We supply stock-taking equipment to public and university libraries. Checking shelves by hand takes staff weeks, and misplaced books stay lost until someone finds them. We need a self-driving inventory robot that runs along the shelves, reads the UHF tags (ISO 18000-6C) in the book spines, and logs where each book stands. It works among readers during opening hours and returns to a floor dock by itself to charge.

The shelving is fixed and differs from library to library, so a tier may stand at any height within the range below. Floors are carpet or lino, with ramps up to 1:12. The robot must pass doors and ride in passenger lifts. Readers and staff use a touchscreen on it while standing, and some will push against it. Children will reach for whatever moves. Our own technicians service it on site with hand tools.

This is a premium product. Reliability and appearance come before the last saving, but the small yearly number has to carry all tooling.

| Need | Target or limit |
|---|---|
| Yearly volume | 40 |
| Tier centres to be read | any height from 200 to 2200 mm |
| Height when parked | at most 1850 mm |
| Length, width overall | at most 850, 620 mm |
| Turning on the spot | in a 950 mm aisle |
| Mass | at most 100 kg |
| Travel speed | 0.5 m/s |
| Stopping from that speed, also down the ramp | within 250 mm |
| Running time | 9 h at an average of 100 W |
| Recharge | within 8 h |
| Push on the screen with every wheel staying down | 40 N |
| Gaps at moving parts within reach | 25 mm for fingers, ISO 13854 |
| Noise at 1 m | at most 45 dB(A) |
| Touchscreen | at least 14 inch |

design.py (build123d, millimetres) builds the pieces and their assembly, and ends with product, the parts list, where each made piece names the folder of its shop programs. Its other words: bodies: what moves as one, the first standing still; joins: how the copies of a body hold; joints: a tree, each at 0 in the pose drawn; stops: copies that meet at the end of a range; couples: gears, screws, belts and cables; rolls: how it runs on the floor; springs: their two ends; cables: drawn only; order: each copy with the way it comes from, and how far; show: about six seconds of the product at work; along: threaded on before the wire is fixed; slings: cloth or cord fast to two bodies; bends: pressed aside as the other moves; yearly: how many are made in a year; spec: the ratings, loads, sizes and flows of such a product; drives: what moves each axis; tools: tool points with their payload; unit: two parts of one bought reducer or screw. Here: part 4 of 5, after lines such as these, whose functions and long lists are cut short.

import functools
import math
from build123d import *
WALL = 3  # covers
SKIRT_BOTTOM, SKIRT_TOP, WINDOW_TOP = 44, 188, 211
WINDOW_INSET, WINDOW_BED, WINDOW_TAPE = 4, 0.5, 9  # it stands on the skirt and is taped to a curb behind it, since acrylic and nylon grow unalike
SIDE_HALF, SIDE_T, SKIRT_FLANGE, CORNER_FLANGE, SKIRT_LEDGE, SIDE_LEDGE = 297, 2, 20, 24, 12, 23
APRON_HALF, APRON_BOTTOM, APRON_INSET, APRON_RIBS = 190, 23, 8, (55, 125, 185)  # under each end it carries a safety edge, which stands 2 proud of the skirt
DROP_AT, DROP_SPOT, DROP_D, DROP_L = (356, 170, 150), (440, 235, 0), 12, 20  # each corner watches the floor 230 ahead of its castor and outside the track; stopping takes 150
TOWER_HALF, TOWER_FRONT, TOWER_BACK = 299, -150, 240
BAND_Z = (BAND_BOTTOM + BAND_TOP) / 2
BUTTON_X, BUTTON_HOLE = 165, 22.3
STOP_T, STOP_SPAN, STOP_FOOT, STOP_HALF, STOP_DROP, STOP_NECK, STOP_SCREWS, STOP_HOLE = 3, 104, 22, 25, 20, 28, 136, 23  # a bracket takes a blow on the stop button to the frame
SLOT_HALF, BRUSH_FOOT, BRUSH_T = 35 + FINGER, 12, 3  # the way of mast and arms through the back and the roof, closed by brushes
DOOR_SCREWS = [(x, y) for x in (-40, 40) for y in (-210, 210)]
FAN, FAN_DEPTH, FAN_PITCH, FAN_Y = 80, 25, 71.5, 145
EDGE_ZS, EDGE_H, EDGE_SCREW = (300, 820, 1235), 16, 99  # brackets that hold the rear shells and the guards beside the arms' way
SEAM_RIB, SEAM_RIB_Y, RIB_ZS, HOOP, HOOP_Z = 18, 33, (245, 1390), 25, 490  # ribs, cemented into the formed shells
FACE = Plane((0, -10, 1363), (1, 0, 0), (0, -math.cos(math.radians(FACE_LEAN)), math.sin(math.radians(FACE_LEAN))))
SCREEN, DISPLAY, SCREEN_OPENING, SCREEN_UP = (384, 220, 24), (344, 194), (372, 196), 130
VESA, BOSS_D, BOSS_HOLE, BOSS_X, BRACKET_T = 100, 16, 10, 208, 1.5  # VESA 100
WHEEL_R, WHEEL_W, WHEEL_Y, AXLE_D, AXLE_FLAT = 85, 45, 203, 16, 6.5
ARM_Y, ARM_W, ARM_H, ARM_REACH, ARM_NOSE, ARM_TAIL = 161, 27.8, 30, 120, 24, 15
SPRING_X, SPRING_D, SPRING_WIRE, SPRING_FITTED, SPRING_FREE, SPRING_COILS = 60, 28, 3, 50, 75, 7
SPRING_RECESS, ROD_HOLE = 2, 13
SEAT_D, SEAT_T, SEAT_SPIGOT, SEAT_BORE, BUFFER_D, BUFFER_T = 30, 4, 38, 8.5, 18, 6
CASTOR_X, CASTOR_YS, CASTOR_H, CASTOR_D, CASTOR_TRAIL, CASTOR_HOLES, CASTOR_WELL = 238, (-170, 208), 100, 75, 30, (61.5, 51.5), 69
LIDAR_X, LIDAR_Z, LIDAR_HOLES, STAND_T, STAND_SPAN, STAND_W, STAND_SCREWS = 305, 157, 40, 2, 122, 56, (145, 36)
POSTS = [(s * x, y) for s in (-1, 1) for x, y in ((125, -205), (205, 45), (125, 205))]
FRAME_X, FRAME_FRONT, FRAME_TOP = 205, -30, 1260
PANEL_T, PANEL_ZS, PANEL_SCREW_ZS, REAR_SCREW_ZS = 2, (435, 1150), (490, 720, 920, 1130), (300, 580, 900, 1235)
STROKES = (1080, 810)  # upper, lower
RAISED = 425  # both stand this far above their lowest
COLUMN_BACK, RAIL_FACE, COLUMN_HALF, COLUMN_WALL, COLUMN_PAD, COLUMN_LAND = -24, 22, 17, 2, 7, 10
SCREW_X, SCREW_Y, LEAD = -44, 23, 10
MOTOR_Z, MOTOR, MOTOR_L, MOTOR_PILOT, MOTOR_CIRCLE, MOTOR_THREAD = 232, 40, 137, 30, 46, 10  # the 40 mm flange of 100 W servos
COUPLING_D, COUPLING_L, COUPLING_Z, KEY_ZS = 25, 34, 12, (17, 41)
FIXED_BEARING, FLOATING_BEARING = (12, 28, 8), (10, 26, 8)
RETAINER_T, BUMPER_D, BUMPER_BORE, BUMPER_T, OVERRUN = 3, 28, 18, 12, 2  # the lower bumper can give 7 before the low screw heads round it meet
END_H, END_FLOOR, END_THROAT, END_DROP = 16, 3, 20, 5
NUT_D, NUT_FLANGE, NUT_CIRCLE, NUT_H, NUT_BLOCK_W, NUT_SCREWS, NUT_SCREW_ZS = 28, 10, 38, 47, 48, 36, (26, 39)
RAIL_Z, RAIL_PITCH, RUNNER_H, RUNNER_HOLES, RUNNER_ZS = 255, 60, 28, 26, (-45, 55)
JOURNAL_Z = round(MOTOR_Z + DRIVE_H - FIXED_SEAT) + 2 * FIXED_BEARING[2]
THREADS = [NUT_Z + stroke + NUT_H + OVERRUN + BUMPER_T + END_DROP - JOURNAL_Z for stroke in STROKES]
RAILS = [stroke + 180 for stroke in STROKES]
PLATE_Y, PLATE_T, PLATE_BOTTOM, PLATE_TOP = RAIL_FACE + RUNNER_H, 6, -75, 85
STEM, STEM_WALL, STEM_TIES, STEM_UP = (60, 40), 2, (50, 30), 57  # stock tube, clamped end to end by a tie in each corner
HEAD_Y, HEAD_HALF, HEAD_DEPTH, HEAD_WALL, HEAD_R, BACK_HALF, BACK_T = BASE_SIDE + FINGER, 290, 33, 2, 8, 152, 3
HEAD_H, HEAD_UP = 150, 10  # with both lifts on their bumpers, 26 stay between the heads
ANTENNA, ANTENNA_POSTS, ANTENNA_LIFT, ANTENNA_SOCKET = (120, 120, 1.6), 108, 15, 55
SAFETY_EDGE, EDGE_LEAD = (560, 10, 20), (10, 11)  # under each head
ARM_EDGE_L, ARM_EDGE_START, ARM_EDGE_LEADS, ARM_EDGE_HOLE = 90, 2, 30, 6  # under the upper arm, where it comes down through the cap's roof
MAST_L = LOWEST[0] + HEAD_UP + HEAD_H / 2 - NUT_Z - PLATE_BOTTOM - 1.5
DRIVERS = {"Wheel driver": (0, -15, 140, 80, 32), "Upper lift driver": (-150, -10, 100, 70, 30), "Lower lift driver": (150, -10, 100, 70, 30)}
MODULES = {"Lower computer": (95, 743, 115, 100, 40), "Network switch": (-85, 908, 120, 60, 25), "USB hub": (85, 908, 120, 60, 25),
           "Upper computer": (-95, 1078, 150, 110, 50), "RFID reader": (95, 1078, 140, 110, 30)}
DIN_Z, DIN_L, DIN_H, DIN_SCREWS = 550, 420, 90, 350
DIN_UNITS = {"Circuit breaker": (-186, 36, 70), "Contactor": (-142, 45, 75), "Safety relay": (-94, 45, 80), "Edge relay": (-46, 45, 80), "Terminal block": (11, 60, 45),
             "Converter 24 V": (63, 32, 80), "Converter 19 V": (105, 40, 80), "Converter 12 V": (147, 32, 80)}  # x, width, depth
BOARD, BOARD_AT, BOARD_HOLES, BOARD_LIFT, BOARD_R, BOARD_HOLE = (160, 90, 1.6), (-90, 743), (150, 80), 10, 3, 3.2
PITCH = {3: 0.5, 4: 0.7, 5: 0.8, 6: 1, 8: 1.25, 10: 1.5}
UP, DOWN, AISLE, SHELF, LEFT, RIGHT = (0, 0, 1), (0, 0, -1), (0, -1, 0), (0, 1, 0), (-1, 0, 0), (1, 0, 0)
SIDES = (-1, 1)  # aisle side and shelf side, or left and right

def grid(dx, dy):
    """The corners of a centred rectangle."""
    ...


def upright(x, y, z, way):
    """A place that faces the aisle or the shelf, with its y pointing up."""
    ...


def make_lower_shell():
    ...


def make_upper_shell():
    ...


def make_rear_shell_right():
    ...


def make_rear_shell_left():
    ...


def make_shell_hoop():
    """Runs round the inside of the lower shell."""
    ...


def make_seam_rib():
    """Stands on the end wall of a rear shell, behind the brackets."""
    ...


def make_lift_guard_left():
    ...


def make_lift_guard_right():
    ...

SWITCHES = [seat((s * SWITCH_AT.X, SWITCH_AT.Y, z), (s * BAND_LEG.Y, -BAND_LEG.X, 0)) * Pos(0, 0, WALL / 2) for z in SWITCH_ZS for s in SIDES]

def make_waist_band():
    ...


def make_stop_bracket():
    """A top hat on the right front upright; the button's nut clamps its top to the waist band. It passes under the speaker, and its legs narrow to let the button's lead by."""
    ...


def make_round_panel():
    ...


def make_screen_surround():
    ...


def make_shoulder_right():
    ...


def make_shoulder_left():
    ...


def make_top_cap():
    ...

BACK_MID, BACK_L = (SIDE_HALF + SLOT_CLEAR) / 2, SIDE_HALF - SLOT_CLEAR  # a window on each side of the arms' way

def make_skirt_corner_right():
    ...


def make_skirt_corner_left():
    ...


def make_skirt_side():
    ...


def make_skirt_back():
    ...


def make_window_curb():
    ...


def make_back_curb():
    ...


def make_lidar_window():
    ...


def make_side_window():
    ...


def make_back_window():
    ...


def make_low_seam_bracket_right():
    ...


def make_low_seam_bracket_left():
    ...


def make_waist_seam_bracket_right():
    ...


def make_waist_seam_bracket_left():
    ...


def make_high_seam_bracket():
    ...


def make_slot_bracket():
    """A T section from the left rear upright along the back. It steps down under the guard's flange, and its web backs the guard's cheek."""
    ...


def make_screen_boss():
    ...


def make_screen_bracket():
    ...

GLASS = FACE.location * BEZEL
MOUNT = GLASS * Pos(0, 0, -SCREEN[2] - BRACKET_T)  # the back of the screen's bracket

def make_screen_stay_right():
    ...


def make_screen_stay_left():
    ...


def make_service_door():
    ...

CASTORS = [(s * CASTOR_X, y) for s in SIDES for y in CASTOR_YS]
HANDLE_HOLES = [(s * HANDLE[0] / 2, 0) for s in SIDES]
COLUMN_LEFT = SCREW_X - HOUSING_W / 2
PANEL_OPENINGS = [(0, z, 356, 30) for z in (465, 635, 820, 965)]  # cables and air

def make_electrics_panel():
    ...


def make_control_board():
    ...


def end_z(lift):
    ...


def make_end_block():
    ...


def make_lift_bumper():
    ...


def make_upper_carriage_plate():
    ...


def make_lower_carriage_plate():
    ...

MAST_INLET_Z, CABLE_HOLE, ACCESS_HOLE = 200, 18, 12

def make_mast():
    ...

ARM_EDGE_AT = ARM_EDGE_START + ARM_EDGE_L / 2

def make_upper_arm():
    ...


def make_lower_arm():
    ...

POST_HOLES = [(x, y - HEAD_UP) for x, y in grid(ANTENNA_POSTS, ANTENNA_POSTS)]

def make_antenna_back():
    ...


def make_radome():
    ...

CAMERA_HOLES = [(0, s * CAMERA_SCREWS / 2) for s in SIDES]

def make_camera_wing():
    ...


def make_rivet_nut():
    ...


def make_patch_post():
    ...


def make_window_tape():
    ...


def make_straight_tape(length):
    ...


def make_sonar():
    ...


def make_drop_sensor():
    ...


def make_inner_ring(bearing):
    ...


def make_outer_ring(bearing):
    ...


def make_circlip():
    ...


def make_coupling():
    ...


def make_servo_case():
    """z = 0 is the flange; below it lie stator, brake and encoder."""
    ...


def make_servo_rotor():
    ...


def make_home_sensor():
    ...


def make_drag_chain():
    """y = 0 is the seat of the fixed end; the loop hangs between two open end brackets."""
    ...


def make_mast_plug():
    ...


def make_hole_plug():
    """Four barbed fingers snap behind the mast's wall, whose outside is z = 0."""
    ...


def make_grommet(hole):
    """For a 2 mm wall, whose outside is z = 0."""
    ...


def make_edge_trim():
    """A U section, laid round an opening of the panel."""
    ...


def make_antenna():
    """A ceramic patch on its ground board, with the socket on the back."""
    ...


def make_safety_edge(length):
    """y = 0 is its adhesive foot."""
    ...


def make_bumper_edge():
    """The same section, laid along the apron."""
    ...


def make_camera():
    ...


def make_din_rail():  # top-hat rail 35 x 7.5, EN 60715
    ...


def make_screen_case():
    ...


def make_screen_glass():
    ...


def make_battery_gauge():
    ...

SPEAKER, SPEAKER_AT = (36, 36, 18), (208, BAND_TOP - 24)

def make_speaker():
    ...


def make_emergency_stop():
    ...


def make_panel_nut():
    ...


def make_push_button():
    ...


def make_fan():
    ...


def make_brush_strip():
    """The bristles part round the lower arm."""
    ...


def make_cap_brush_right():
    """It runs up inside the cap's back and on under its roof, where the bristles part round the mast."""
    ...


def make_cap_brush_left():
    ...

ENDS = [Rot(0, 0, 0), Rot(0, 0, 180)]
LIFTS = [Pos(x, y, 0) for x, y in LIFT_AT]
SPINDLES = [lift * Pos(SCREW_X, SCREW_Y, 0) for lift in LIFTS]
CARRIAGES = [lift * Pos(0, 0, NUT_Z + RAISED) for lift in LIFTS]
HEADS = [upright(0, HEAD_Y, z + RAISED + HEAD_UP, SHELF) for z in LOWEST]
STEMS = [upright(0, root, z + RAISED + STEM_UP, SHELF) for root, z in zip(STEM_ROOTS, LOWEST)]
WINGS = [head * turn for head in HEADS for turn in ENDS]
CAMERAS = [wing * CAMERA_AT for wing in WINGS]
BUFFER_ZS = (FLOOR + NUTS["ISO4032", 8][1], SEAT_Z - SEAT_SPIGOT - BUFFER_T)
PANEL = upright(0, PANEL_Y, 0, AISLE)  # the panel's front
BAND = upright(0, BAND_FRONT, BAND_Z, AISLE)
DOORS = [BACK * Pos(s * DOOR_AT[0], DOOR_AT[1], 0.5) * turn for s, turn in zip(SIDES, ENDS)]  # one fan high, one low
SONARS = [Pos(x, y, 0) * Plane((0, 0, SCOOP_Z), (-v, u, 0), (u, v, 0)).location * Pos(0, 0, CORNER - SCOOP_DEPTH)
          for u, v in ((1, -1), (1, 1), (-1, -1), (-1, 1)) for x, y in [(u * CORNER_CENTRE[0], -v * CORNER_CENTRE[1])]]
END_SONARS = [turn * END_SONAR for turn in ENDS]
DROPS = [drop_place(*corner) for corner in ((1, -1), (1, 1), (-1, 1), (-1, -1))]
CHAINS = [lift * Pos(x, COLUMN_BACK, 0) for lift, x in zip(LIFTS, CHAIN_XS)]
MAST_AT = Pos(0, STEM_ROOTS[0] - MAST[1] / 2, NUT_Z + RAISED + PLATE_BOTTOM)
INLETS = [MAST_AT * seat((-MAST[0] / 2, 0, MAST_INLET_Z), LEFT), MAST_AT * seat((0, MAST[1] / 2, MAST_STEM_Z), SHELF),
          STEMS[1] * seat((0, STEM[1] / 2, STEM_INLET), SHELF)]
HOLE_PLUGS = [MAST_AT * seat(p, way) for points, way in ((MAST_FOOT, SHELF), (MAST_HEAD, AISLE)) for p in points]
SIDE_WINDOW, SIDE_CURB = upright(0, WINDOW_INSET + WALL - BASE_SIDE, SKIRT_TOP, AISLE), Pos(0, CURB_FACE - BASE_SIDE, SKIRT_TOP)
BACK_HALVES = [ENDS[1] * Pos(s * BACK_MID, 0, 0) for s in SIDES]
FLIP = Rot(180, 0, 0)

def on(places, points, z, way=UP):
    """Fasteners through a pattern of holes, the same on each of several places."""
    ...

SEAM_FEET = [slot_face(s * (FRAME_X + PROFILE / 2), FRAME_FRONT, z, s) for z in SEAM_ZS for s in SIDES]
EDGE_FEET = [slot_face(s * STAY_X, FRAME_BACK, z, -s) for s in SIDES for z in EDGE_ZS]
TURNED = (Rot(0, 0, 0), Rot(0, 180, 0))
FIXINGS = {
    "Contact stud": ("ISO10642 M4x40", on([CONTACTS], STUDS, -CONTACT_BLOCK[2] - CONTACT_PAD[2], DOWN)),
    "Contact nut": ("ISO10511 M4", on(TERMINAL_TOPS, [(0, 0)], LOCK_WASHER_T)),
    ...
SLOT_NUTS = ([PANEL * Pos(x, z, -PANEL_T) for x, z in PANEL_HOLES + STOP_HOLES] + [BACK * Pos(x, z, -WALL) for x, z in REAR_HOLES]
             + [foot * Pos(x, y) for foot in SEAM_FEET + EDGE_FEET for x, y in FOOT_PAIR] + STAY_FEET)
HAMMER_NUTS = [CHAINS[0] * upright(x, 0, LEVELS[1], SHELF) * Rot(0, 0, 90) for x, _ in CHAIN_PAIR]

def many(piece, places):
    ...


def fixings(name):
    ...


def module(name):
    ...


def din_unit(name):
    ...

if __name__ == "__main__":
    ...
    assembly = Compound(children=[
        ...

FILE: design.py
        *many(make_lift_bumper(), [p * Pos(0, 0, z) for k, p in enumerate(SPINDLES) for z in (JOURNAL_Z + RETAINER_T, end_z(k) - BUMPER_T)]),  # Lift bumper
        *many(make_end_block(), [p * Pos(0, 0, end_z(k)) for k, p in enumerate(SPINDLES)]),  # End block
        *many(make_inner_ring(FLOATING_BEARING), [p * Pos(0, 0, end_z(k) + END_DROP) for k, p in enumerate(SPINDLES)]),  # Floating bearing inner ring
        *many(make_outer_ring(FLOATING_BEARING), [p * Pos(0, 0, end_z(k) + END_DROP) for k, p in enumerate(SPINDLES)]),  # Floating bearing outer ring
        *many(make_circlip(), [p * Pos(0, 0, end_z(k) + END_DROP + FLOATING_BEARING[2] + 0.05) for k, p in enumerate(SPINDLES)]),  # Circlip
        *many(make_coupling(), [p * Pos(0, 0, MOTOR_Z + COUPLING_Z) for p in SPINDLES]),  # Jaw coupling
        *many(make_servo_case(), [p * Pos(0, 0, MOTOR_Z) for p in SPINDLES]),  # Lift servo stator
        *many(make_servo_rotor(), [p * Pos(0, 0, MOTOR_Z) for p in SPINDLES]),  # Lift servo rotor
        *many(make_home_sensor(), [p * Pos(COLUMN_LEFT, 0, 0) for p in LIFTS]),  # Home sensor
        CARRIAGES[0] * upright(0, PLATE_Y + PLATE_T, 0, AISLE) * make_upper_carriage_plate(),  # Upper carriage plate-1
        CARRIAGES[1] * upright(0, PLATE_Y + PLATE_T, 0, AISLE) * make_lower_carriage_plate(),  # Lower carriage plate-1
        *many(make_drag_chain(), CHAINS),  # Drag chain
        MAST_AT * make_mast(),  # Mast-1

        MAST_AT * Pos(0, 0, MAST_L) * make_mast_plug(),  # Mast plug-1
        *many(make_hole_plug(), HOLE_PLUGS),  # Hole plug
        STEMS[0] * make_upper_arm(),  # Upper arm-1
        STEMS[1] * make_lower_arm(),  # Lower arm-1
        *many(make_grommet(CABLE_HOLE), INLETS),  # Inlet grommet
        *many(make_antenna_back(), HEADS),  # Antenna back
        *many(make_patch_post(), [p * Pos(x, y, BACK_T) for p in HEADS for x, y in POST_HOLES]),  # Patch post
        *many(make_antenna(), [p * Pos(0, -HEAD_UP, BACK_T + ANTENNA_LIFT) for p in HEADS]),  # Antenna
        *many(make_radome(), [p * Pos(0, 0, BACK_T) for p in HEADS]),  # Radome
        *many(make_camera_wing(), WINGS),  # Camera wing
        *many(make_camera(), CAMERAS),  # Depth camera
        *many(make_safety_edge(SAFETY_EDGE[0]), [p * Pos(0, -HEAD_H / 2, HEAD_DEPTH / 2) for p in HEADS]),  # Safety edge
        STEMS[0] * Pos(0, -STEM[1] / 2, ARM_EDGE_AT) * Rot(0, 90, 0) * make_safety_edge(ARM_EDGE_L),  # Arm edge-1
        make_lift_guard_left(),  # Lift guard left-1
        make_lift_guard_right(),  # Lift guard right-1
        PANEL * Pos(0, 0, -PANEL_T) * make_electrics_panel(),  # Electrics panel-1
        *many(make_edge_trim(), [PANEL * Pos(x, z) for x, z, _, _ in PANEL_OPENINGS]),  # Edge trim
        module("Wheel driver"),  # Wheel driver-1
        module("Upper lift driver"),  # Upper lift driver-1
        module("Lower lift driver"),  # Lower lift driver-1
        module("Lower computer"),  # Lower computer-1
        module("Network switch"),  # Network switch-1
        module("USB hub"),  # USB hub-1
        module("Upper computer"),  # Upper computer-1
        module("RFID reader"),  # RFID reader-1
        PANEL * Pos(0, DIN_Z) * make_din_rail(),  # DIN rail-1
        din_unit("Circuit breaker"),  # Circuit breaker-1
        din_unit("Contactor"),  # Contactor-1
        din_unit("Safety relay"),  # Safety relay-1
        din_unit("Edge relay"),  # Edge relay-1
        din_unit("Terminal block"),  # Terminal block-1
        din_unit("Converter 24 V"),  # Converter 24 V-1
        din_unit("Converter 19 V"),  # Converter 19 V-1
        din_unit("Converter 12 V"),  # Converter 12 V-1
        PANEL * Pos(*BOARD_AT, BOARD_LIFT) * make_control_board(),  # Control board-1
        PANEL * Pos(0, BAND_Z - STOP_DROP) * make_stop_bracket(),  # Stop bracket-1
        make_skirt_side(),  # Skirt side-1
        ENDS[1] * make_skirt_back(),  # Skirt back-1
        SIDE_CURB * make_window_curb(),  # Window curb-1
        SIDE_WINDOW * Pos(0, WINDOW_BED, 0) * make_straight_tape(2 * SIDE_HALF),  # Side tape-1
        SIDE_WINDOW * make_side_window(),  # Side window-1
        *many(make_back_curb(), [p * SIDE_CURB for p in BACK_HALVES]),  # Back curb
        *many(make_straight_tape(BACK_L), [p * SIDE_WINDOW * Pos(0, WINDOW_BED, 0) for p in BACK_HALVES]),  # Back tape
        *many(make_back_window(), [p * SIDE_WINDOW for p in BACK_HALVES]),  # Back window
        *many(make_skirt_corner_right(), ENDS),  # Skirt corner right
        *many(make_skirt_corner_left(), ENDS[::-1]),  # Skirt corner left
        *many(make_sonar(), SONARS + END_SONARS),  # Sonar
        *many(make_bumper_edge(), [p * Pos(0, 0, APRON_BOTTOM) for p in ENDS]),  # Bumper edge
        *many(make_drop_sensor(), DROPS),  # Drop sensor
        *many(make_window_tape(), [p * Pos(0, 0, SKIRT_TOP + WINDOW_BED) for p in ENDS]),  # Window tape
        *many(make_lidar_window(), [p * Pos(0, 0, SKIRT_TOP) for p in ENDS]),  # Lidar window
        make_lower_shell(),  # Lower shell-1
        make_upper_shell(),  # Upper shell-1
        Pos(0, 0, HOOP_Z) * make_shell_hoop(),  # Shell hoop-1
        Pos(SEAM_FEET[0].position) * make_low_seam_bracket_left(),  # Low seam bracket left-1
        Pos(SEAM_FEET[1].position) * make_low_seam_bracket_right(),  # Low seam bracket right-1
        Pos(SEAM_FEET[2].position) * make_waist_seam_bracket_left(),  # Waist seam bracket left-1
        Pos(SEAM_FEET[3].position) * make_waist_seam_bracket_right(),  # Waist seam bracket right-1
        *many(make_high_seam_bracket(), [Pos(p.position) * TURNED[p.position.X < 0] for p in SEAM_FEET[4:]]),  # High seam bracket
        *many(make_slot_bracket(), [Pos(p.position) * TURNED[p.position.X > 0] for p in EDGE_FEET]),  # Slot bracket
        make_waist_band(),  # Waist band-1
        BAND * Pos(0, 0, -WALL) * make_round_panel(),  # Round panel-1
        BAND * Pos(-BUTTON_X, 0, 0) * make_battery_gauge(),  # Battery gauge-1
        BAND * Pos(BUTTON_X, 0, 0) * make_emergency_stop(),  # Emergency stop-1
        *many(make_panel_nut(), [p * Pos(0, 0, -WALL) * FLIP for p in (BAND * Pos(BUTTON_X, 0, -STOP_T), *SWITCHES)]),  # Panel nut
        *many(make_speaker(), [BAND * Pos(s * SPEAKER_AT[0], SPEAKER_AT[1] - BAND_Z, -WALL) * FLIP for s in SIDES]),  # Speaker
        FACE.location * make_screen_surround(),  # Screen surround-1
        GLASS * make_screen_case(),  # Touchscreen-1
        GLASS * make_screen_glass(),  # Touchscreen glass-1
        *many(make_screen_boss(), on([GLASS], grid(2 * BOSS_X, VESA), 0, DOWN)),  # Screen boss
        MOUNT * make_screen_bracket(),  # Screen bracket-1
        make_screen_stay_right(),  # Screen stay right-1
        make_screen_stay_left(),  # Screen stay left-1
        make_shoulder_right(),  # Shoulder right-1
        make_shoulder_left(),  # Shoulder left-1
        make_top_cap(),  # Top cap-1
        make_rear_shell_right(),  # Rear shell right-1
        make_rear_shell_left(),  # Rear shell left-1
        *many(make_seam_rib(), [upright(0, SEAM_RIB_Y + WALL, 0, AISLE), upright(0, SEAM_RIB_Y, 0, SHELF)]),  # Seam rib
        *many(make_brush_strip(), [Pos(0, TOWER_BACK - WALL - BRUSH_T / 2, 0) * turn for turn in ENDS]),  # Brush strip
        make_cap_brush_right(),  # Cap brush right-1
        make_cap_brush_left(),  # Cap brush left-1
        *many(make_rivet_nut(), on(DOORS, DOOR_SCREWS, -0.5)),  # Rivet nut
        SWITCHES[0] * make_push_button(),  # Main switch-1
        SWITCHES[1] * make_push_button(),  # Reset button-1
        SWITCHES[2] * make_push_button(),  # Wheel release button-1
        SWITCHES[3] * make_push_button(),  # Lift release button-1
        *many(make_service_door(), DOORS),  # Service door
        *many(make_fan(), [p * Pos(0, FAN_Y, 0) * FLIP for p in DOORS]),  # Fan
        *fixings("Contact stud"),  # Contact stud
        *fixings("Contact nut"),  # Contact nut
        *fixings("Contact block screw"),  # Contact block screw
        *fixings("Castor screw"),  # Castor screw
        *fixings("Castor nut"),  # Castor nut
        *fixings("Castor bracket screw"),  # Castor bracket screw
        *fixings("Castor bracket nut"),  # Castor bracket nut
        *fixings("Pivot block screw"),  # Pivot block screw
        *fixings("Axle clamp screw"),  # Axle clamp screw
        *fixings("Spring rod"),  # Spring rod
        *fixings("Rod foot nut"),  # Rod foot nut
        *fixings("Rod lock nut"),  # Rod lock nut
        *fixings("Preload nut"),  # Preload nut
        *fixings("Strap nut"),  # Strap nut
        *fixings("Strap screw"),  # Strap screw
        *fixings("Handle screw"),  # Handle screw
        *fixings("Deck nut"),  # Deck nut
        *fixings("Guide screw"),  # Guide screw
        *fixings("Tray screw"),  # Tray screw
        *fixings("Driver screw"),  # Driver screw
        *fixings("Lidar screw"),  # Lidar screw
        *fixings("Stand screw"),  # Stand screw
        *fixings("Post screw"),  # Post screw
        *fixings("Deck screw"),  # Deck screw
        *fixings("Upright screw"),  # Upright screw
        *fixings("Side beam screw"),  # Side beam screw
        *fixings("Lift beam screw"),  # Lift beam screw
        *fixings("Column foot screw"),  # Column foot screw
        *fixings("Upper tie screw"),  # Upper tie screw
        *fixings("Lower tie screw"),  # Lower tie screw
        *fixings("Upper rail screw"),  # Upper rail screw
        *fixings("Lower rail screw"),  # Lower rail screw
        *fixings("Housing screw"),  # Housing screw
        *fixings("Retainer screw"),  # Retainer screw
        *fixings("Servo screw"),  # Servo screw
        *fixings("Ball nut screw"),  # Ball nut screw
        *fixings("Home sensor screw"),  # Home sensor screw
        *fixings("Runner screw"),  # Runner screw
        *fixings("Nut block screw"),  # Nut block screw
        *fixings("Mast screw"),  # Mast screw
        *fixings("Upper arm stud"),  # Upper arm stud
        *fixings("Mast nut"),  # Mast nut
        *fixings("Lower arm stud"),  # Lower arm stud
        *fixings("Arm nut"),  # Arm nut
        *fixings("Chain anchor screw"),  # Chain anchor screw
        *fixings("Chain carrier screw"),  # Chain carrier screw
        *fixings("Module nut"),  # Module nut
        *fixings("Module screw"),  # Module screw
        *fixings("Board standoff"),  # Board standoff
        *fixings("Board screw"),  # Board screw
        *fixings("Panel screw"),  # Panel screw
        *fixings("Stop bracket screw"),  # Stop bracket screw
        *fixings("Skirt screw"),  # Skirt screw
        *fixings("Curb nut"),  # Curb nut
        *fixings("Curb screw"),  # Curb screw
        *fixings("Bracket screw"),  # Bracket screw
        *fixings("Slot bracket screw"),  # Slot bracket screw
        *fixings("Shell insert"),  # Shell insert
        *fixings("Seam insert"),  # Seam insert
        *fixings("Slot insert"),  # Slot insert
        *fixings("Guard insert"),  # Guard insert
        *fixings("Guard screw"),  # Guard screw
        *fixings("Shell screw"),  # Shell screw
        *fixings("Seam screw"),  # Seam screw
        *fixings("Stay screw"),  # Stay screw
        *fixings("Mount nut"),  # Mount nut
        *fixings("Mount screw"),  # Mount screw
        *fixings("Shoulder insert"),  # Shoulder insert
        *fixings("Shoulder screw"),  # Shoulder screw
        *fixings("Boss insert"),  # Boss insert
        *fixings("Screen screw"),  # Screen screw
        *fixings("Cap insert"),  # Cap insert
        *fixings("Cap screw"),  # Cap screw
        *fixings("Rear shell screw"),  # Rear shell screw
        *fixings("Fan screw"),  # Fan screw
        *fixings("Fan nut"),  # Fan nut
        *fixings("Door screw"),  # Door screw
        *fixings("Wing nut"),  # Wing nut
        *fixings("Radome nut"),  # Radome nut
        *fixings("Post foot screw"),  # Post foot screw
        *fixings("Antenna screw"),  # Antenna screw
        *fixings("Camera screw"),  # Camera screw
        *fixings("Wing screw"),  # Wing screw
        *fixings("Radome screw"),  # Radome screw
    ])


# ======================================================================== Product
def made(material, finish, **more):
    return {"material": material, "finish": finish, **more}


def bought(name, material, finish, grams, *threads):
    return {"bought": name, "material": material, "finish": finish, "grams": grams, **({"threads": list(threads)} if threads else {})}


def thread(d, start, end, male=False, pitch=None):
    return {"male": male, "d": d, "pitch": pitch or PITCH[d], "from": list(start), "to": list(end)}


def holes_of(d, points, z0, z1):
    return [thread(d, (x, y, z0), (x, y, z1)) for x, y in points]


WHITE, GREY, CHARCOAL = "#e4e2de paint", "#5b666d paint", "#2b2e33 paint"
STEEL, SHEET, BAR, EXTRUSION = "mild steel S235", "aluminium 5052-H32", "aluminium 6061-T6", "aluminium 6063-T6"
MADE = {
    "Chassis plate": made(STEEL, "black paint"), "Castor bracket": made(STEEL, "zinc steel"), "Lidar stand": made(SHEET, "aluminium"),
    "Battery tray": made(SHEET, "aluminium"), "Battery strap": made(SHEET, "aluminium"), "Battery pad": made("foam", "black foam"),
    "Tray guide right": made("PA12", "white plastic"), "Tray guide left": made("PA12", "white plastic"),
    "Swing arm": made(BAR, "aluminium"), "Axle clamp": made(STEEL, "zinc steel"), "Pivot block": made(STEEL, "zinc steel"),
    "Spring seat": made(BAR, "aluminium"), "Wheel spring": made("spring steel", "blackened steel"), "Arm buffer": made("rubber NR", "black rubber"),
    "Contact block": made("phenolic laminate", "brown plastic"), "Charging contact": made("copper", "nickel"), "Contact post": made("brass C360", "nickel"), "Deck": made(SHEET, "aluminium"),
    "Deck post": made(EXTRUSION, "aluminium"), "Upright": made(EXTRUSION, "aluminium"), "Side beam": made(EXTRUSION, "aluminium"), "Lift beam": made(EXTRUSION, "aluminium"),
    "Column spacer": made(BAR, "aluminium"), "Electrics panel": made(SHEET, "aluminium"), "Control board": made("FR4", "green plastic"),
    "Upper column": made(EXTRUSION, "aluminium"), "Lower column": made(EXTRUSION, "aluminium"), "Drive block": made(BAR, "aluminium"),
    "Bearing retainer": made(STEEL, "zinc steel"), "End block": made(BAR, "aluminium"), "Lift bumper": made("rubber NR", "black rubber"), "Nut block": made(BAR, "aluminium"),
    "Upper carriage plate": made(BAR, "aluminium"), "Lower carriage plate": made(BAR, "aluminium"),
    "Mast": made(EXTRUSION, WHITE), "Upper arm": made(EXTRUSION, WHITE), "Lower arm": made(EXTRUSION, WHITE),
    "Antenna back": made(SHEET, WHITE), "Radome": made("PA12", WHITE), "Camera wing": made("PA12", WHITE),
    "Skirt side": made(SHEET, WHITE), "Skirt back": made(SHEET, WHITE), "Skirt corner right": made("PA12", WHITE), "Skirt corner left": made("PA12", WHITE),
    "Lidar window": made("acrylic", "#2c0a12 plastic"), "Side window": made("acrylic", "#2c0a12 plastic"), "Window curb": made(EXTRUSION, "aluminium"),
    "Back window": made("acrylic", "#2c0a12 plastic"), "Back curb": made(EXTRUSION, "aluminium"),
    "Lift guard left": made(SHEET, "aluminium"), "Lift guard right": made(SHEET, "aluminium"), "Stop bracket": made(SHEET, "aluminium"),
    "Lower shell": made("ABS", WHITE), "Upper shell": made("ABS", WHITE), "Rear shell right": made("ABS", WHITE), "Rear shell left": made("ABS", WHITE),
    "Shell hoop": made("ABS", "white plastic"), "Seam rib": made("ABS", "white plastic"),
    "Low seam bracket left": made("PA12", "white plastic"), "Low seam bracket right": made("PA12", "white plastic"), "Waist seam bracket left": made("PA12", "white plastic"),
    "Waist seam bracket right": made("PA12", "white plastic"), "High seam bracket": made("PA12", "white plastic"), "Slot bracket": made("PA12", "white plastic"),
    "Waist band": made("ABS", GREY), "Round panel": made("ABS", GREY), "Screen surround": made("ABS", GREY),
    "Screen boss": made("ABS", "white plastic"), "Screen bracket": made(STEEL, "zinc steel"), "Shoulder right": made("PA12", CHARCOAL), "Shoulder left": made("PA12", CHARCOAL),
    "Screen stay right": made(SHEET, "aluminium"), "Screen stay left": made(SHEET, "aluminium"), "Top cap": made("PA12", "black paint"), "Service door": made(SHEET, WHITE),
}
HUB_MOTOR = "brushless hub motor 170 mm, 24 V 150 W, 4 N m rated, 12 N m peak, with Hall sensors, 4096-count encoder and 4 N m power-off brake"
SERVO = "servo motor 40 mm, 24 V 100 W, 0.32 N m, 3000 rpm, with multi-turn absolute encoder and 0.32 N m power-off brake"
CASTOR = "swivel castor 75 kg, with a top plate 77 x 67 and a polyurethane wheel 75 x 25"
TAPE = "double-sided adhesive foam tape 9 x 0.5"
BRUSH, EDGE = f"self-adhesive brush strip with a pliable back, {SLOT_HALF} mm nylon bristles", "self-adhesive pressure-sensitive safety edge 10 x 20"
DRIVER_INPUTS = "enable, direction-limit and brake-release inputs"
MONITOR = "open-frame touch monitor 15.6 inch, 12 V 10 W"
FIXED, FLOATING = "angular contact ball bearing 7001, 12 x 28 x 8, sealed", "deep groove ball bearing 6000, 10 x 26 x 8, sealed"
RAIL_SETS = [f"profile rail 15 with two carriages, standard, {length} long, 11.4 kN" for length in RAILS]
SCREW_SETS = [f"ball screw and nut 16 x 10, thread {length} long, 10.8 kN" for length in THREADS]
PANEL_THREAD = thread(22, (0, 0, -18), (0, 0, -0.5), True, 1.5)
BOUGHT = {
    "Hub motor stator": bought(HUB_MOTOR, "steel", "steel", 1750), "Hub motor rotor": bought(HUB_MOTOR, "aluminium", "aluminium", 1100), "Tyre": bought(HUB_MOTOR, "rubber", "black rubber", 400),
    "Castor plate": bought(CASTOR, "zinc steel", "zinc steel", 153), "Castor fork": bought(CASTOR, "zinc steel", "zinc steel", 194),
    "Castor wheel": bought(CASTOR, "rubber", "dark grey rubber", 87),
    "Pivot screw": bought("shoulder screw 12 x 30, M10, ISO 7379, 12.9, thread lock", "alloy steel 12.9", "blackened steel", 49, thread(10, (0, 0, -3), (0, 0, -16), True)),
    "Pivot bush": bought("flanged plain bush 12 x 14 x 12, flange 20, plastic", "filled pa6 with solid lubricant", "dark grey plastic", 1),
    "Battery": bought("lithium iron phosphate battery 25.6 V 50 Ah, with thermistor, 60 A fuse, and a protection board that counts the charge and reports on CAN", "ABS", "#27406b plastic", 11000),
    "Cable lug": bought("bare ring terminal 2.5 mm2, M4, angled 90 degrees", "copper, tinned", "tin", 1.2),
    "Contact washer": bought("spring lock washer M4, DIN 127 B, 4.1 x 7.6 x 0.9", "stainless steel", "stainless steel", 0.186),
    "Lidar": bought("2D lidar scanner 270 degrees, 10 m, Ethernet, 12 V 3.6 W", "PC", "black plastic", 130, *holes_of(3, grid(LIDAR_HOLES, LIDAR_HOLES), 0, 6)),
    "Sonar": bought("ultrasonic sensor 16 mm, 5 V", "PBT", "#c9ccce plastic", 8),
    "Drop sensor": bought("infrared time-of-flight distance sensor 12 mm, 400 mm range, 5 V, analogue output", "ABS", "black plastic", 6),
    "Tray handle": bought("bow handle 8 mm, 96 centres, 28 high, tapped M4", "aluminium", "black paint", 18, *holes_of(4, HANDLE_HOLES, 0, 10)),
    "Slot nut": bought("T-slot nut with sprung ball, 30 series, slot 8, M5", "mild steel", "zinc steel", 6, thread(5, (0, 0, -0.4), (0, 0, -7.8))),
    "Hammer nut": bought("hammer-head T-slot nut, 30 series, slot 8, M5", "mild steel", "zinc steel", 3, thread(5, (0, 0, -0.4), (0, 0, -6.8))),
    **{f"{name} {part}": entry for name, rail, screw, rail_l, screw_l in zip(("Upper", "Lower"), RAIL_SETS, SCREW_SETS, RAILS, THREADS) for part, entry in {
        "rail": bought(rail, "bearing steel", "ground steel", round(1.45 * rail_l)),
        "rail carriage": bought(rail, "bearing steel", "ground steel", 180, *[thread(4, (x, RUNNER_H, z), (x, RUNNER_H - 5, z)) for x, z in grid(RUNNER_HOLES, RUNNER_HOLES)]),
        "ball screw": bought(screw, "bearing steel", "bright steel", round(1.4 * screw_l + 50), thread(16, (0, 0, 0), (0, 0, screw_l), True, LEAD), thread(12, (0, 0, -28), (0, 0, -15), True, 1)),
        "ball nut": bought(screw, "bearing steel", "grey steel", 241, thread(16, (0, 0, -NUT_FLANGE), (0, 0, NUT_H), False, LEAD))}.items()},
    "Fixed bearing inner ring": bought(FIXED, "bearing steel", "bright steel", 7), "Fixed bearing outer ring": bought(FIXED, "bearing steel", "bright steel", 15),
    "Floating bearing inner ring": bought(FLOATING, "bearing steel", "bright steel", 6), "Floating bearing outer ring": bought(FLOATING, "bearing steel", "bright steel", 13),
    "Bearing lock nut": bought("bearing lock nut M12 x 1, self-locking", "steel", "blackened steel", 14, thread(12, (0, 0, 0), (0, 0, -10), False, 1)),
    "Circlip": bought("external circlip DIN 471 10 x 1", "spring steel", "blackened steel", 0.4),
    "Jaw coupling": bought("jaw coupling 25 x 34 with clamp hubs, bores 8 and 10, 5 N m", "aluminium", "aluminium", 35),
    "Lift servo stator": bought(SERVO, "aluminium", "black paint", 560), "Lift servo rotor": bought(SERVO, "steel", "bright steel", 140),
    "Home sensor": bought("inductive proximity switch, flat, 24 V, 2 mm on aluminium", "PBT", "orange plastic", 15),
    "Drag chain": bought("drag chain 16 x 22 inside, R40, with end brackets and strain relief combs", "PA6", "black plastic", 230),
    "Mast plug": bought("tube plug 70 x 30, ribbed", "LDPE", "white plastic", 6),
    "Hole plug": bought("hole plug 12 mm, flat head 15.5, panel 0.8 to 3.2", "pa66", "grey plastic", 0.64),
    "Inlet grommet": bought("rubber grommet, 14 inside, for an 18 hole in a 2 mm wall", "rubber EPDM", "black rubber", 1.2),
    "Edge trim": bought("rubber edge trim, U section 4 x 4, for 2 mm sheet, cut 745 long", "rubber EPDM", "black rubber", 9),
    "Antenna": bought("UHF RFID ceramic antenna 120 x 120, circular, 5.5 dBic, 920 to 925 MHz, VSWR under 1.5, 50 ohm SMA", "ceramic", "white plastic", 220),
    "Safety edge": bought(f"{EDGE}, 560 long, with 8k2 end resistor", "rubber EPDM", "black rubber", 70),
    "Bumper edge": bought(f"{EDGE}, 380 long, with 8k2 end resistor", "rubber EPDM", "black rubber", 48),
    "Arm edge": bought(f"{EDGE}, 90 long, with a lead at each end", "rubber EPDM", "black rubber", 11),
    "Patch post": bought("hexagon standoff M3 x 15, female-female, 5.5 across flats, nylon", "PA6", "white plastic", 0.4, thread(3, (0, 0, 0), (0, 0, ANTENNA_LIFT))),
    "Depth camera": bought("depth camera 90 x 25 x 25, USB, 5 V 2 W", "aluminium", "black plastic", 72, *holes_of(3, CAMERA_HOLES, 0, 6)),
    "Wheel driver": bought(f"twin brushless servo driver 24 V, 2 x 15 A, 30 A peak, CAN, with {DRIVER_INPUTS} and two brake outputs", "aluminium", "black paint", 430),
    **{f"{name} lift driver": bought(f"servo driver 24 V 6 A, 12 A peak, CAN, with {DRIVER_INPUTS} and a brake output", "aluminium", "black paint", 220) for name in ("Upper", "Lower")},
    "Lower computer": bought("mini PC for navigation, 19 V 15 W, with inertial sensor", "aluminium", "dark grey paint", 520),
    "Upper computer": bought("fanless computer, dual core, 8 GB, 256 GB SSD, wireless LAN, 2 x 2 W audio, 19 V 20 W", "aluminium", "dark grey paint", 950),
    "Network switch": bought("network switch, 5 ports, 12 V 3 W", "steel", "#30486e paint", 180),
    "USB hub": bought("powered USB hub, 4 ports, 12 V", "steel", "#30486e paint", 160),
    "RFID reader": bought("UHF RFID reader 860 to 960 MHz, ISO 18000-6C, two antenna ports, 12 V 12 W", "aluminium", "aluminium", 480),
    "DIN rail": bought("top-hat rail 35 x 7.5, EN 60715", "steel", "zinc steel", 125),
    "Circuit breaker": bought("DC circuit breaker, 2 poles, 40 A, clips on the rail", "PA6", "#d8d8d2 plastic", 220),
    "Contactor": bought("DC contactor 24 V 50 A, clips on the rail", "PA6", "dark grey plastic", 330),
    "Safety relay": bought("safety relay 24 V, two stop channels, manual reset, instant and 0.5 s delayed contacts, clips on the rail", "PA6", "yellow plastic", 260),
    "Edge relay": bought("safety edge relay 24 V, four monitored 8k2 inputs with a safety output each, automatic reset, clips on the rail", "PA6", "yellow plastic", 200),
    "Terminal block": bought("distribution terminal block 60 A with fuses, main relay with low-voltage cut-out, dock relay and wake diode, clips on the rail", "PA6", "grey plastic", 190),
    "Converter 24 V": bought("DC converter 18 to 36 V in, regulated 24 V out, 60 W, clips on the rail", "aluminium", "aluminium", 230),
    "Converter 19 V": bought("DC converter 24 to 19 V, 120 W, clips on the rail", "aluminium", "aluminium", 330),
    "Converter 12 V": bought("DC converter 24 to 12 V, 60 W, clips on the rail", "aluminium", "aluminium", 230),
    "Touchscreen": bought(MONITOR, "steel", "black plastic", 1150, *holes_of(4, grid(VESA, VESA), -SCREEN[2], 8 - SCREEN[2])),
    "Touchscreen glass": bought(MONITOR, "glass", "#3a2a55 plastic", 330),
    "Battery gauge": bought("snap-in battery gauge with backlit LCD, 24 V", "PC", "#a9cdee plastic", 25),
    "Speaker": bought("boxed loudspeaker 4 ohm 3 W, with adhesive gasket", "ABS", "black plastic", 30),
    "Emergency stop": bought("one-piece emergency stop button for a 22 mm hole, 30 mm twist-release head, 2 NC, 24 V 3 A", "PA6", "#c8442a plastic", 45, PANEL_THREAD),
    "Panel nut": bought("panel nut M22 x 1.5", "PA6", "grey plastic", 4, thread(22, (0, 0, 0), (0, 0, 5), False, 1.5)),
    "Main switch": bought("latching push switch 22 mm, 24 V 5 A", "stainless steel", "stainless steel", 30, PANEL_THREAD),
    **{f"{name} button": bought("momentary push button 22 mm, 24 V 5 A", "stainless steel", "stainless steel", 30, PANEL_THREAD) for name in ("Reset", "Wheel release", "Lift release")},
    "Fan": bought("axial fan 80 x 80 x 25, 24 V 2 W, with filter", "PBT", "black plastic", 74),
    "Rivet nut": bought("rivet nut M4, small flange", "aluminium", "aluminium", 0.6, thread(4, (0, 0, -2), (0, 0, -9))),
    "Window tape": bought(TAPE, "foam", "black foam", 2), "Side tape": bought(TAPE, "foam", "black foam", 2), "Back tape": bought(TAPE, "foam", "black foam", 0.8),
    "Brush strip": bought(BRUSH, "felt", "black felt", 85), **{f"Cap brush {side}": bought(BRUSH, "felt", "black felt", 26) for side in ("right", "left")},
}
LOCKED = ("Contact block screw", "Skirt screw", "Strap screw", "Stand screw", "Retainer screw", "Mast screw", "Lower arm stud", "Module screw", "Driver screw", "Handle screw", "Mount screw")  # short or soft grips
PAINTED = ("Shell screw", "Seam screw", "Wing nut", "Radome nut", "Post foot screw")  # white, like the covers that they stand on
STAINLESS = ("Contact stud", "Contact nut")


def copies(name, *numbers):
    """Copies by number; of a fastener all, if none is given."""
    return [f"{name}-{n}" for n in numbers or range(1, len(FIXINGS[name][1]) + 1)]


def share(name, k, parts=2):
    """The fasteners of one wheel, lift, head or castor."""
    count = len(FIXINGS[name][1]) // parts
    return copies(name)[k * count:(k + 1) * count]


def nth(k, *names):
    return [f"{name}-{k + 1}" for name in names]


def pair(name, k):
    return copies(name, 2 * k + 1, 2 * k + 2)


def put(names, way=UP, travel=40):
    return {"put": [names] if isinstance(names, str) else names, "from": list(way), "travel": travel}


def way_of(place):
    return tuple(round(v, 5) + 0 for v in Plane(place).z_dir)


def drive(names):
    """Fasteners go in along their own axes, a step for each direction."""
    steps = {}
    for copy in copies(names) if isinstance(names, str) else names:
        name, _, n = copy.rpartition("-")
        standard, places = FIXINGS[name]
        way, length = way_of(places[int(n) - 1]), float(standard.partition("x")[2] or 10)
        steps.setdefault((way, length), []).append(copy)
    return [put(names, way, length + 2) for (way, length), names in steps.items()]


def aside(name, names, rise, outward):
    """Fasteners that come in from the side, then along their axes."""
    return [{"put": [copy], "path": [[0, 0, rise], list(outward(FIXINGS[name][1][copies(name).index(copy)].position))]} for copy in names]


def group(name, steps, way, travel):
    return [{"group": name, "steps": steps}, put("@" + name, way, travel)]


def slot_nuts():
    """The sprung nuts slide down from the open ends of the uprights, the lowest first, and stay where they are left."""
    levels = {}
    for n, place in enumerate(SLOT_NUTS, 1):
        levels.setdefault(round(place.position.Z), []).append(f"Slot nut-{n}")
    return [put(names, UP, FRAME_TOP + 15 - z) for z, names in sorted(levels.items())]


def hammer_nuts():
    return [{**put(f"Hammer nut-{n}", way_of(p), 10), "turn": {"at": list(p.position), "axis": list(way_of(p)), "angle": 90}} for n, p in enumerate(HAMMER_NUTS, 1)]


WHEEL_NAMES, LIFT_NAMES = ("aisle", "shelf"), ("Upper", "Lower")
PULL, INTO_SCREEN = way_of(FACE.location), way_of(GLASS * FLIP)


def wheel_steps(k):
    out, name = (0, SIDES[k], 0), f"{WHEEL_NAMES[k]} drive"
    return [put(nth(k, "Pivot block")), *drive(share("Pivot block screw", k)),
            *group(name + " rod", [put(nth(k, "Spring rod")), put(nth(k, "Rod lock nut"), DOWN, 20)], UP, 20), *drive(share("Rod foot nut", k)), put(nth(k, "Arm buffer"), UP, 120),
            *group(name, [put(nth(k, "Swing arm")), put(pair("Pivot bush", k)[:1], AISLE, 15), put(pair("Pivot bush", k)[1:], SHELF, 15),
                          put(nth(k, "Hub motor stator", "Hub motor rotor", "Tyre"), out, 40), put(nth(k, "Axle clamp"), DOWN), *drive(share("Axle clamp screw", k))], UP, 180),
            put(nth(k, "Pivot screw"), out, 50), put(nth(k, "Wheel spring"), UP, 80),
            *group(name + " seat", [put(nth(k, "Spring seat")), put(nth(k + 2, "Arm buffer"), DOWN)], UP, 80), put(share("Preload nut", k), UP, 20)]


def lift_steps(k):
    name, length = LIFT_NAMES[k], THREADS[k]
    inner, outer, bumpers = pair("Fixed bearing inner ring", k), pair("Fixed bearing outer ring", k), pair("Lift bumper", k)
    spindle = [put([f"{name} ball screw-1", f"{name} ball nut-1"]), put(nth(k, "Nut block"), UP, length), *drive(share("Ball nut screw", k)),
               *group(f"{name} retainer", [put(nth(k, "Bearing retainer")), put(bumpers[0])], DOWN, 60),
               put([inner[0], outer[0]], DOWN, 50), put([inner[1], outer[1]], DOWN, 50), put(nth(k, "Bearing lock nut"), DOWN),
               put(nth(k, "Drive block"), DOWN, 60), *drive(share("Retainer screw", k)), put(nth(k, "Jaw coupling"), DOWN, 50),
               put(nth(k, "Lift servo stator", "Lift servo rotor"), DOWN), *drive(share("Servo screw", k)),
               *group(f"{name} end", [put(nth(k, "End block")), put(bumpers[1], DOWN)], UP, 40),
               put(nth(k, "Floating bearing inner ring", "Floating bearing outer ring"), UP, 20), put(nth(k, "Circlip"), UP, 10)]
    steps = [put(f"{name} column-1"), put(f"{name} rail-1", SHELF), *drive(f"{name} rail screw"), put(f"{name} rail carriage-1", UP, RAILS[k]), put(f"{name} rail carriage-2", UP, RAILS[k]),
             *group(f"{name} spindle", spindle, SHELF, 60), *drive(share("Housing screw", k)), put(nth(k, "Home sensor"), LEFT), *drive(share("Home sensor screw", k)),
             put(f"{name} carriage plate-1", SHELF), *drive(share("Runner screw", k) + share("Nut block screw", k))]
    if k:
        steps += [put(copies("Lower arm stud"), SHELF, 10), put("Lower arm-1", SHELF, 140), put("Inlet grommet-3", UP, 6)]
    return [put(nth(k, "Drag chain"), SHELF, 200), *drive(share("Chain anchor screw", k)), *group(f"{name} lift", steps, UP, FRAME_TOP), *drive(share("Column foot screw", k)),
            *drive(f"{name} tie screw"), *drive(share("Chain carrier screw", k))]


SKIRT_SIDES = ("Skirt side-1", "Skirt back-1")
BRACKETS = [f"{level} seam bracket {side}-1" for level in ("Low", "Waist") for side in ("left", "right")] + copies("High seam bracket", 1, 2, 3, 4)


BUTTONS = ("Main switch-1", "Reset button-1", "Wheel release button-1", "Lift release button-1")


def skirt_steps(k):
    out, end, inward = (AISLE, SHELF)[k], (RIGHT, LEFT)[k], (LEFT, RIGHT)[k]
    curbs, tapes, windows = [pair(f"Back {name}", 0) for name in ("curb", "tape", "window")] if k else ("Window curb-1", "Side tape-1", "Side window-1")
    return [*group(f"skirt side {k + 1}", [put(SKIRT_SIDES[k]), put(share("Curb nut", k), DOWN, 5), put(curbs), *drive(share("Curb screw", k)), put(tapes, out), put(windows, out)], out, 120),
            *group(f"skirt end {k + 1}", [put(nth(k, "Lidar window")), put(nth(k, "Window tape"), inward, 80), put(nth(k, "Skirt corner right"), DOWN), put(nth(k, "Skirt corner left"), DOWN),
                                          *[put(sonar, way_of(p), 25) for sonar, p in zip(pair("Sonar", k), SONARS[2 * k:])], put(nth(k + 4, "Sonar"), end, 25), put(nth(k, "Bumper edge"), end),
                                          *[put(sensor, way_of(p * FLIP), DROP_L) for sensor, p in zip(pair("Drop sensor", k), DROPS[2 * k:])]], end, 100)]


def bracket_steps():
    return [step for k, (name, foot) in enumerate(zip(BRACKETS, SEAM_FEET)) for step in group(f"bracket {k + 1}", [put(name), *drive(nth(k, "Shell insert", "Seam insert"))], way_of(foot), 20)]


def guard_steps(k):
    """The left guard goes in between the mast and the lower lift, the right one after both."""
    brackets = [step for n in range(k * len(EDGE_ZS), (k + 1) * len(EDGE_ZS))
                for step in group(f"slot bracket {n + 1}", [put(nth(n, "Slot bracket")), *drive(nth(n, "Slot insert", "Guard insert"))], way_of(EDGE_FEET[n]), 20)]
    return [*brackets, *drive(share("Slot bracket screw", k)), put(("Lift guard left-1", "Lift guard right-1")[k], SHELF, 120), *drive(share("Guard screw", k))]


def shoulder_steps(k):
    side = ("right", "left")[k]
    return [*group(f"shoulder {k + 1}", [put(f"Shoulder {side}-1"), *drive(share("Shoulder insert", k) + share("Cap insert", 1 - k))], (RIGHT, LEFT)[k], 150), *drive(share("Shoulder screw", k))]


def rear_steps(k):
    shell, nuts = ("Rear shell right-1", "Rear shell left-1")[k], copies("Rivet nut", *range(4 * k + 1, 4 * k + 5))
    return [*group(f"rear {k + 1}", [put(shell), put(nth(k, "Seam rib"), AISLE, 60), put(nth(k, "Brush strip"), AISLE), put(nuts, SHELF, 12)], SHELF, 260),
            *drive(share("Rear shell screw", k) + share("Seam screw", k)),
            *group(f"door {k + 1}", [put(nth(k, "Service door")), put(nth(k, "Fan"), AISLE), *drive(share("Fan screw", k)), *drive(share("Fan nut", k))], SHELF, 50), *drive(share("Door screw", k))]


def head_steps(k):
    posts = copies("Patch post", *range(4 * k + 1, 4 * k + 5))
    steps = [*group(f"antenna {k + 1}", [put(nth(k, "Antenna back")), *drive(share("Wing nut", k) + share("Radome nut", k)), put(posts, SHELF), *drive(share("Post foot screw", k))], SHELF, 30),
             *drive(share("Arm nut", k)), put(nth(k, "Antenna"), SHELF), *drive(share("Antenna screw", k))]
    for n in (2 * k, 2 * k + 1):
        steps += [*group(f"wing {n + 1}", [put(nth(n, "Camera wing")), put(nth(n, "Depth camera"), way_of(CAMERAS[n])), *drive(share("Camera screw", n, 4))], SHELF, 40), *drive(share("Wing screw", n, 4))]
    return [*steps, put(nth(k, "Radome"), SHELF), *drive(share("Radome screw", k)), put(nth(k, "Safety edge"), DOWN, 20)]


ORDER = [
    put("Chassis plate-1"),
    *group("contacts", [put("Contact block-1"), put(copies("Contact post", 1, 2, 3, 4)), put(pair("Charging contact", 0), DOWN), *drive("Contact stud"), put(pair("Cable lug", 0), UP, 15),
                        put(copies("Contact washer", 1, 2, 3, 4), UP, 15), *drive("Contact nut")], DOWN, 30), *drive("Contact block screw"),
    *[step for k in range(4) for step in group(f"castor {k + 1}", [put(nth(k, "Castor bracket")), put(nth(k, "Castor plate", "Castor fork", "Castor wheel"), DOWN, 60),
                                                                   *drive(share("Castor screw", k, 4)), *aside("Castor nut", share("Castor nut", k, 4), -20, lambda p: (0, 2 * (p.Y - CASTORS[k][1]), 0))], UP, 80)],
    *drive("Castor bracket screw"), *drive("Castor bracket nut"), *wheel_steps(0), *wheel_steps(1),
    put(nth(0, *DRIVERS)), *drive("Driver screw"), put(copies("Deck post", *range(1, len(POSTS) + 1))), *drive("Post screw"),

    *group("tower", [put("Deck-1"), *drive("Deck nut"), put(nth(0, "Tray guide right", "Tray guide left")), *drive("Guide screw"), put(copies("Upright", 1, 2, 3, 4)), *drive("Upright screw"), *slot_nuts(),
                     put(pair("Side beam", 0), LEFT), put(pair("Side beam", 1), RIGHT), *drive("Side beam screw"), put(pair("Lift beam", 0), UP, 40), *drive("Lift beam screw"), *hammer_nuts()], UP, 40),
    *aside("Deck screw", copies("Deck screw"), 20, lambda p: (p.X, 0, 0) if abs(p.X) > abs(p.Y) else (0, p.Y, 0)),
    *lift_steps(0), *group("mast", [put("Mast-1"), put("Inlet grommet-1", LEFT, 6), put("Inlet grommet-2", SHELF, 6), put("Mast plug-1")], SHELF, 100), put(copies("Mast screw"), SHELF, 45),
    put(copies("Hole plug", 1, 2, 3, 4), SHELF, 12), *guard_steps(0), put(pair("Column spacer", 0), SHELF, 50), *lift_steps(1), *guard_steps(1),
    put(copies("Upper arm stud"), SHELF, 12), put(copies("Mast nut"), AISLE, 40), put(copies("Hole plug", 5, 6, 7, 8), AISLE, 12), put("Upper arm-1", SHELF, 150), put("Arm edge-1", DOWN, 20),
    *bracket_steps(), *drive("Bracket screw"), put("Screen stay right-1", LEFT, 20), put("Screen stay left-1", RIGHT, 20), *drive("Stay screw"),
    *group("panel", [put("Electrics panel-1"), *drive("Module nut"), put(copies("Board standoff"), SHELF, 14), put(copies("Edge trim", *range(1, len(PANEL_OPENINGS) + 1)), AISLE, 6),
                     put(nth(0, *MODULES, "DIN rail"), AISLE), *drive("Module screw"), put(nth(0, *DIN_UNITS), AISLE), put("Control board-1", AISLE), *drive("Board screw")], AISLE, 200), *drive("Panel screw"),
    put("Stop bracket-1", AISLE), *drive("Stop bracket screw"),
    *[step for k in (0, 1) for step in group(f"lidar {k + 1}", [put(nth(k, "Lidar stand")), put(nth(k, "Lidar")), *drive(share("Lidar screw", k))], UP, 60)], *drive("Stand screw"),
    *skirt_steps(0), *skirt_steps(1), *drive("Skirt screw"),
    *group("battery", [put("Battery tray-1"), *drive("Strap nut"), put("Tray handle-1", AISLE), *drive("Handle screw"), put("Battery pad-2", SHELF, 20), put("Battery-1", UP, 60),
                       *group("strap", [put("Battery strap-1"), put("Battery pad-1", DOWN)], UP, 200), *drive("Strap screw")], AISLE, 200), *drive("Tray screw"),
    *group("chest", [put("Upper shell-1"),
                     *group("band", [put("Waist band-1"), put("Round panel-1", SHELF), put("Battery gauge-1", AISLE),
                                     *[step for k, (name, p) in enumerate(zip(BUTTONS, SWITCHES)) for step in (put(name, way_of(p)), put(nth(k + 1, "Panel nut"), way_of(p * FLIP)))],
                                     put(pair("Speaker", 0), SHELF)], DOWN, 60)], AISLE, 260), *drive(share("Shell screw", 1)),
    put("Emergency stop-1", AISLE, 50), {"put": ["Panel nut-1"], "path": [[0, 42, 0], [-65, 0, 0], [0, 0, -160], [0, -200, 0]]},  # its nut comes up from under the band
    *group("screen", [put("Screen surround-1"), put(copies("Screen boss", 1, 2, 3, 4), INTO_SCREEN, 30), *drive("Boss insert"), put(nth(0, "Touchscreen", "Touchscreen glass"), tuple(-v for v in PULL), 130),
                      *group("mount", [put("Screen bracket-1"), *drive("Mount nut")], tuple(-v for v in PULL), 130), *drive("Screen screw")], PULL, 130), *drive("Mount screw"),
    *shoulder_steps(0), *shoulder_steps(1), *group("lower shell", [put("Lower shell-1"), put("Shell hoop-1", SHELF, 220)], AISLE, 280), *drive(share("Shell screw", 0)),
    *group("cap", [put("Top cap-1"), put(nth(0, "Cap brush right", "Cap brush left"), DOWN, 230)], UP, 300), *drive("Cap screw"), *rear_steps(0), *rear_steps(1), *head_steps(0), *head_steps(1),
]


PLUGS_IN_MAST = copies("Hole plug", *range(1, len(HOLE_PLUGS) + 1))


def carriage_body(k):
    name = LIFT_NAMES[k]
    own = ["Mast-1", "Mast plug-1", "Arm edge-1", *PLUGS_IN_MAST, *pair("Inlet grommet", 0), *copies("Mast screw"), *copies("Mast nut")] if k == 0 else ["Inlet grommet-3"]
    screws = ("Ball nut screw", "Runner screw", "Nut block screw", "Chain carrier screw", "Arm nut", "Wing nut", "Radome nut", "Post foot screw", "Antenna screw", "Camera screw", "Wing screw", "Radome screw")
    return [f"{name} carriage plate-1", f"{name} ball nut-1", f"{name} arm-1", *copies(f"{name} arm stud"), *pair(f"{name} rail carriage", 0), *own, *nth(k, "Nut block", "Antenna back", "Antenna", "Radome", "Safety edge"),
            *pair("Patch post", 2 * k), *pair("Patch post", 2 * k + 1), *pair("Camera wing", k), *pair("Depth camera", k),
            *[copy for screw in screws for copy in share(screw, k)]]


def swing(face, buffer_z):
    """The angle at which a face of the arm meets the rim of its buffer."""
    reach, rise = SPRING_X + BUFFER_D / 2, abs(buffer_z - WHEEL_R)
    return round(math.degrees(math.atan2(rise, reach) - math.asin(face / math.hypot(reach, rise))), 2)


DROOP, BUMP = swing(ARM_H / 2, BUFFER_ZS[0] + BUFFER_T), swing(ARM_H / 2 - SPRING_RECESS, BUFFER_ZS[1])
BODIES, JOINTS, JOINS = {"frame": []}, [], []
for k, (name, side) in enumerate(zip(WHEEL_NAMES, SIDES)):
    BODIES[f"{name} swing arm"] = [*nth(k, "Swing arm", "Axle clamp", "Hub motor stator"), *pair("Pivot bush", k), *share("Axle clamp screw", k)]
    BODIES[f"{name} wheel"] = nth(k, "Hub motor rotor", "Tyre")
    JOINTS += [{"name": f"{name} suspension", "type": "hinge", "on": "frame", "moves": f"{name} swing arm", "at": [-ARM_REACH, side * ARM_Y, WHEEL_R], "axis": SHELF, "range": [-BUMP, DROOP],
                "holds_by": "load"},  # the floor holds the arm against its spring, and the lower half of the range is for dips in it
               {"name": f"{name} wheel", "type": "hinge", "on": f"{name} swing arm", "moves": f"{name} wheel", "at": [0, side * WHEEL_Y, WHEEL_R], "axis": SHELF}]
    JOINS += [[bush, f"Swing arm-{k + 1}", "press"] for bush in pair("Pivot bush", k)]
    JOINS += [[*nth(k + 2, "Arm buffer"), *nth(k, "Spring seat"), "glue"]]
for k, (x, y) in enumerate(CASTORS):
    BODIES[f"castor fork {k + 1}"], BODIES[f"castor wheel {k + 1}"] = nth(k, "Castor fork"), nth(k, "Castor wheel")
    JOINTS += [{"name": f"castor swivel {k + 1}", "type": "hinge", "on": "frame", "moves": f"castor fork {k + 1}", "at": [x, y, CASTOR_H], "axis": UP},
               {"name": f"castor wheel {k + 1}", "type": "hinge", "on": f"castor fork {k + 1}", "moves": f"castor wheel {k + 1}", "at": [x - CASTOR_TRAIL, y, CASTOR_D / 2], "axis": SHELF}]
for k, name in enumerate(LIFT_NAMES):
    lift, screw = name.lower(), f"{name} ball screw-1"
    BODIES[f"{lift} carriage"] = carriage_body(k)
    BODIES[f"{lift} spindle"] = [screw, *nth(k, "Bearing lock nut", "Jaw coupling", "Lift servo rotor", "Floating bearing inner ring", "Circlip"), *pair("Fixed bearing inner ring", k)]
    JOINTS += [{"name": f"{lift} lift", "type": "slide", "on": "frame", "moves": f"{lift} carriage", "at": list(CARRIAGES[k].position + (0, RAIL_FACE, 0)), "axis": UP, "range": [-RAISED, STROKES[k] - RAISED]},
               {"name": f"{lift} spindle", "type": "hinge", "on": "frame", "moves": f"{lift} spindle", "at": list(SPINDLES[k].position + (0, 0, JOURNAL_Z)), "axis": UP}]
    JOINS += [[*nth(k, "Jaw coupling"), screw, "clamp"], [*nth(k, "Jaw coupling", "Lift servo rotor"), "clamp"], [*nth(k, "Circlip"), screw, "snap"],
              [*nth(k, "Floating bearing inner ring"), screw, "press"], [pair("Lift bumper", k)[0], *nth(k, "Bearing retainer"), "glue"], [pair("Lift bumper", k)[1], *nth(k, "End block"), "glue"],
              *[[nut, f"Antenna back-{k + 1}", "press"] for nut in share("Wing nut", k) + share("Radome nut", k)],
              *[[f"Safety edge-{k + 1}", cover, "glue"] for cover in nth(k, "Radome") + pair("Camera wing", k)]]
for k, side in enumerate(("right", "left")):
    JOINS += [[f"Speaker-{k + 1}", "Waist band-1", "glue"], *[[*nth(k, *names), "glue"] for names in (("Lidar window", "Window tape"), ("Back window", "Back tape"), ("Back tape", "Back curb"))],
              [f"Cap brush {side}-1", "Top cap-1", "glue"], *[[piece, f"Rear shell {side}-1", "glue"] for piece in nth(k, "Brush strip", "Seam rib")], *[[f"Rivet nut-{4 * k + n}", f"Rear shell {side}-1", "crimp"] for n in (1, 2, 3, 4)],
              *[[insert, f"Shoulder {side}-1", "press"] for insert in share("Cap insert", 1 - k) + share("Shoulder insert", k)], *[[nut, SKIRT_SIDES[k], "press"] for nut in share("Curb nut", k)],
              *[[piece, f"Skirt corner {side}-{n + 1}", "glue"] for n in (0, 1)
                for piece in (f"Window tape-{n + 1}", f"Bumper edge-{n + 1}", f"Sonar-{2 * n + 1 + (k + n) % 2}", f"Sonar-{n + 5}", f"Drop sensor-{2 * n + 1 + k}")]]
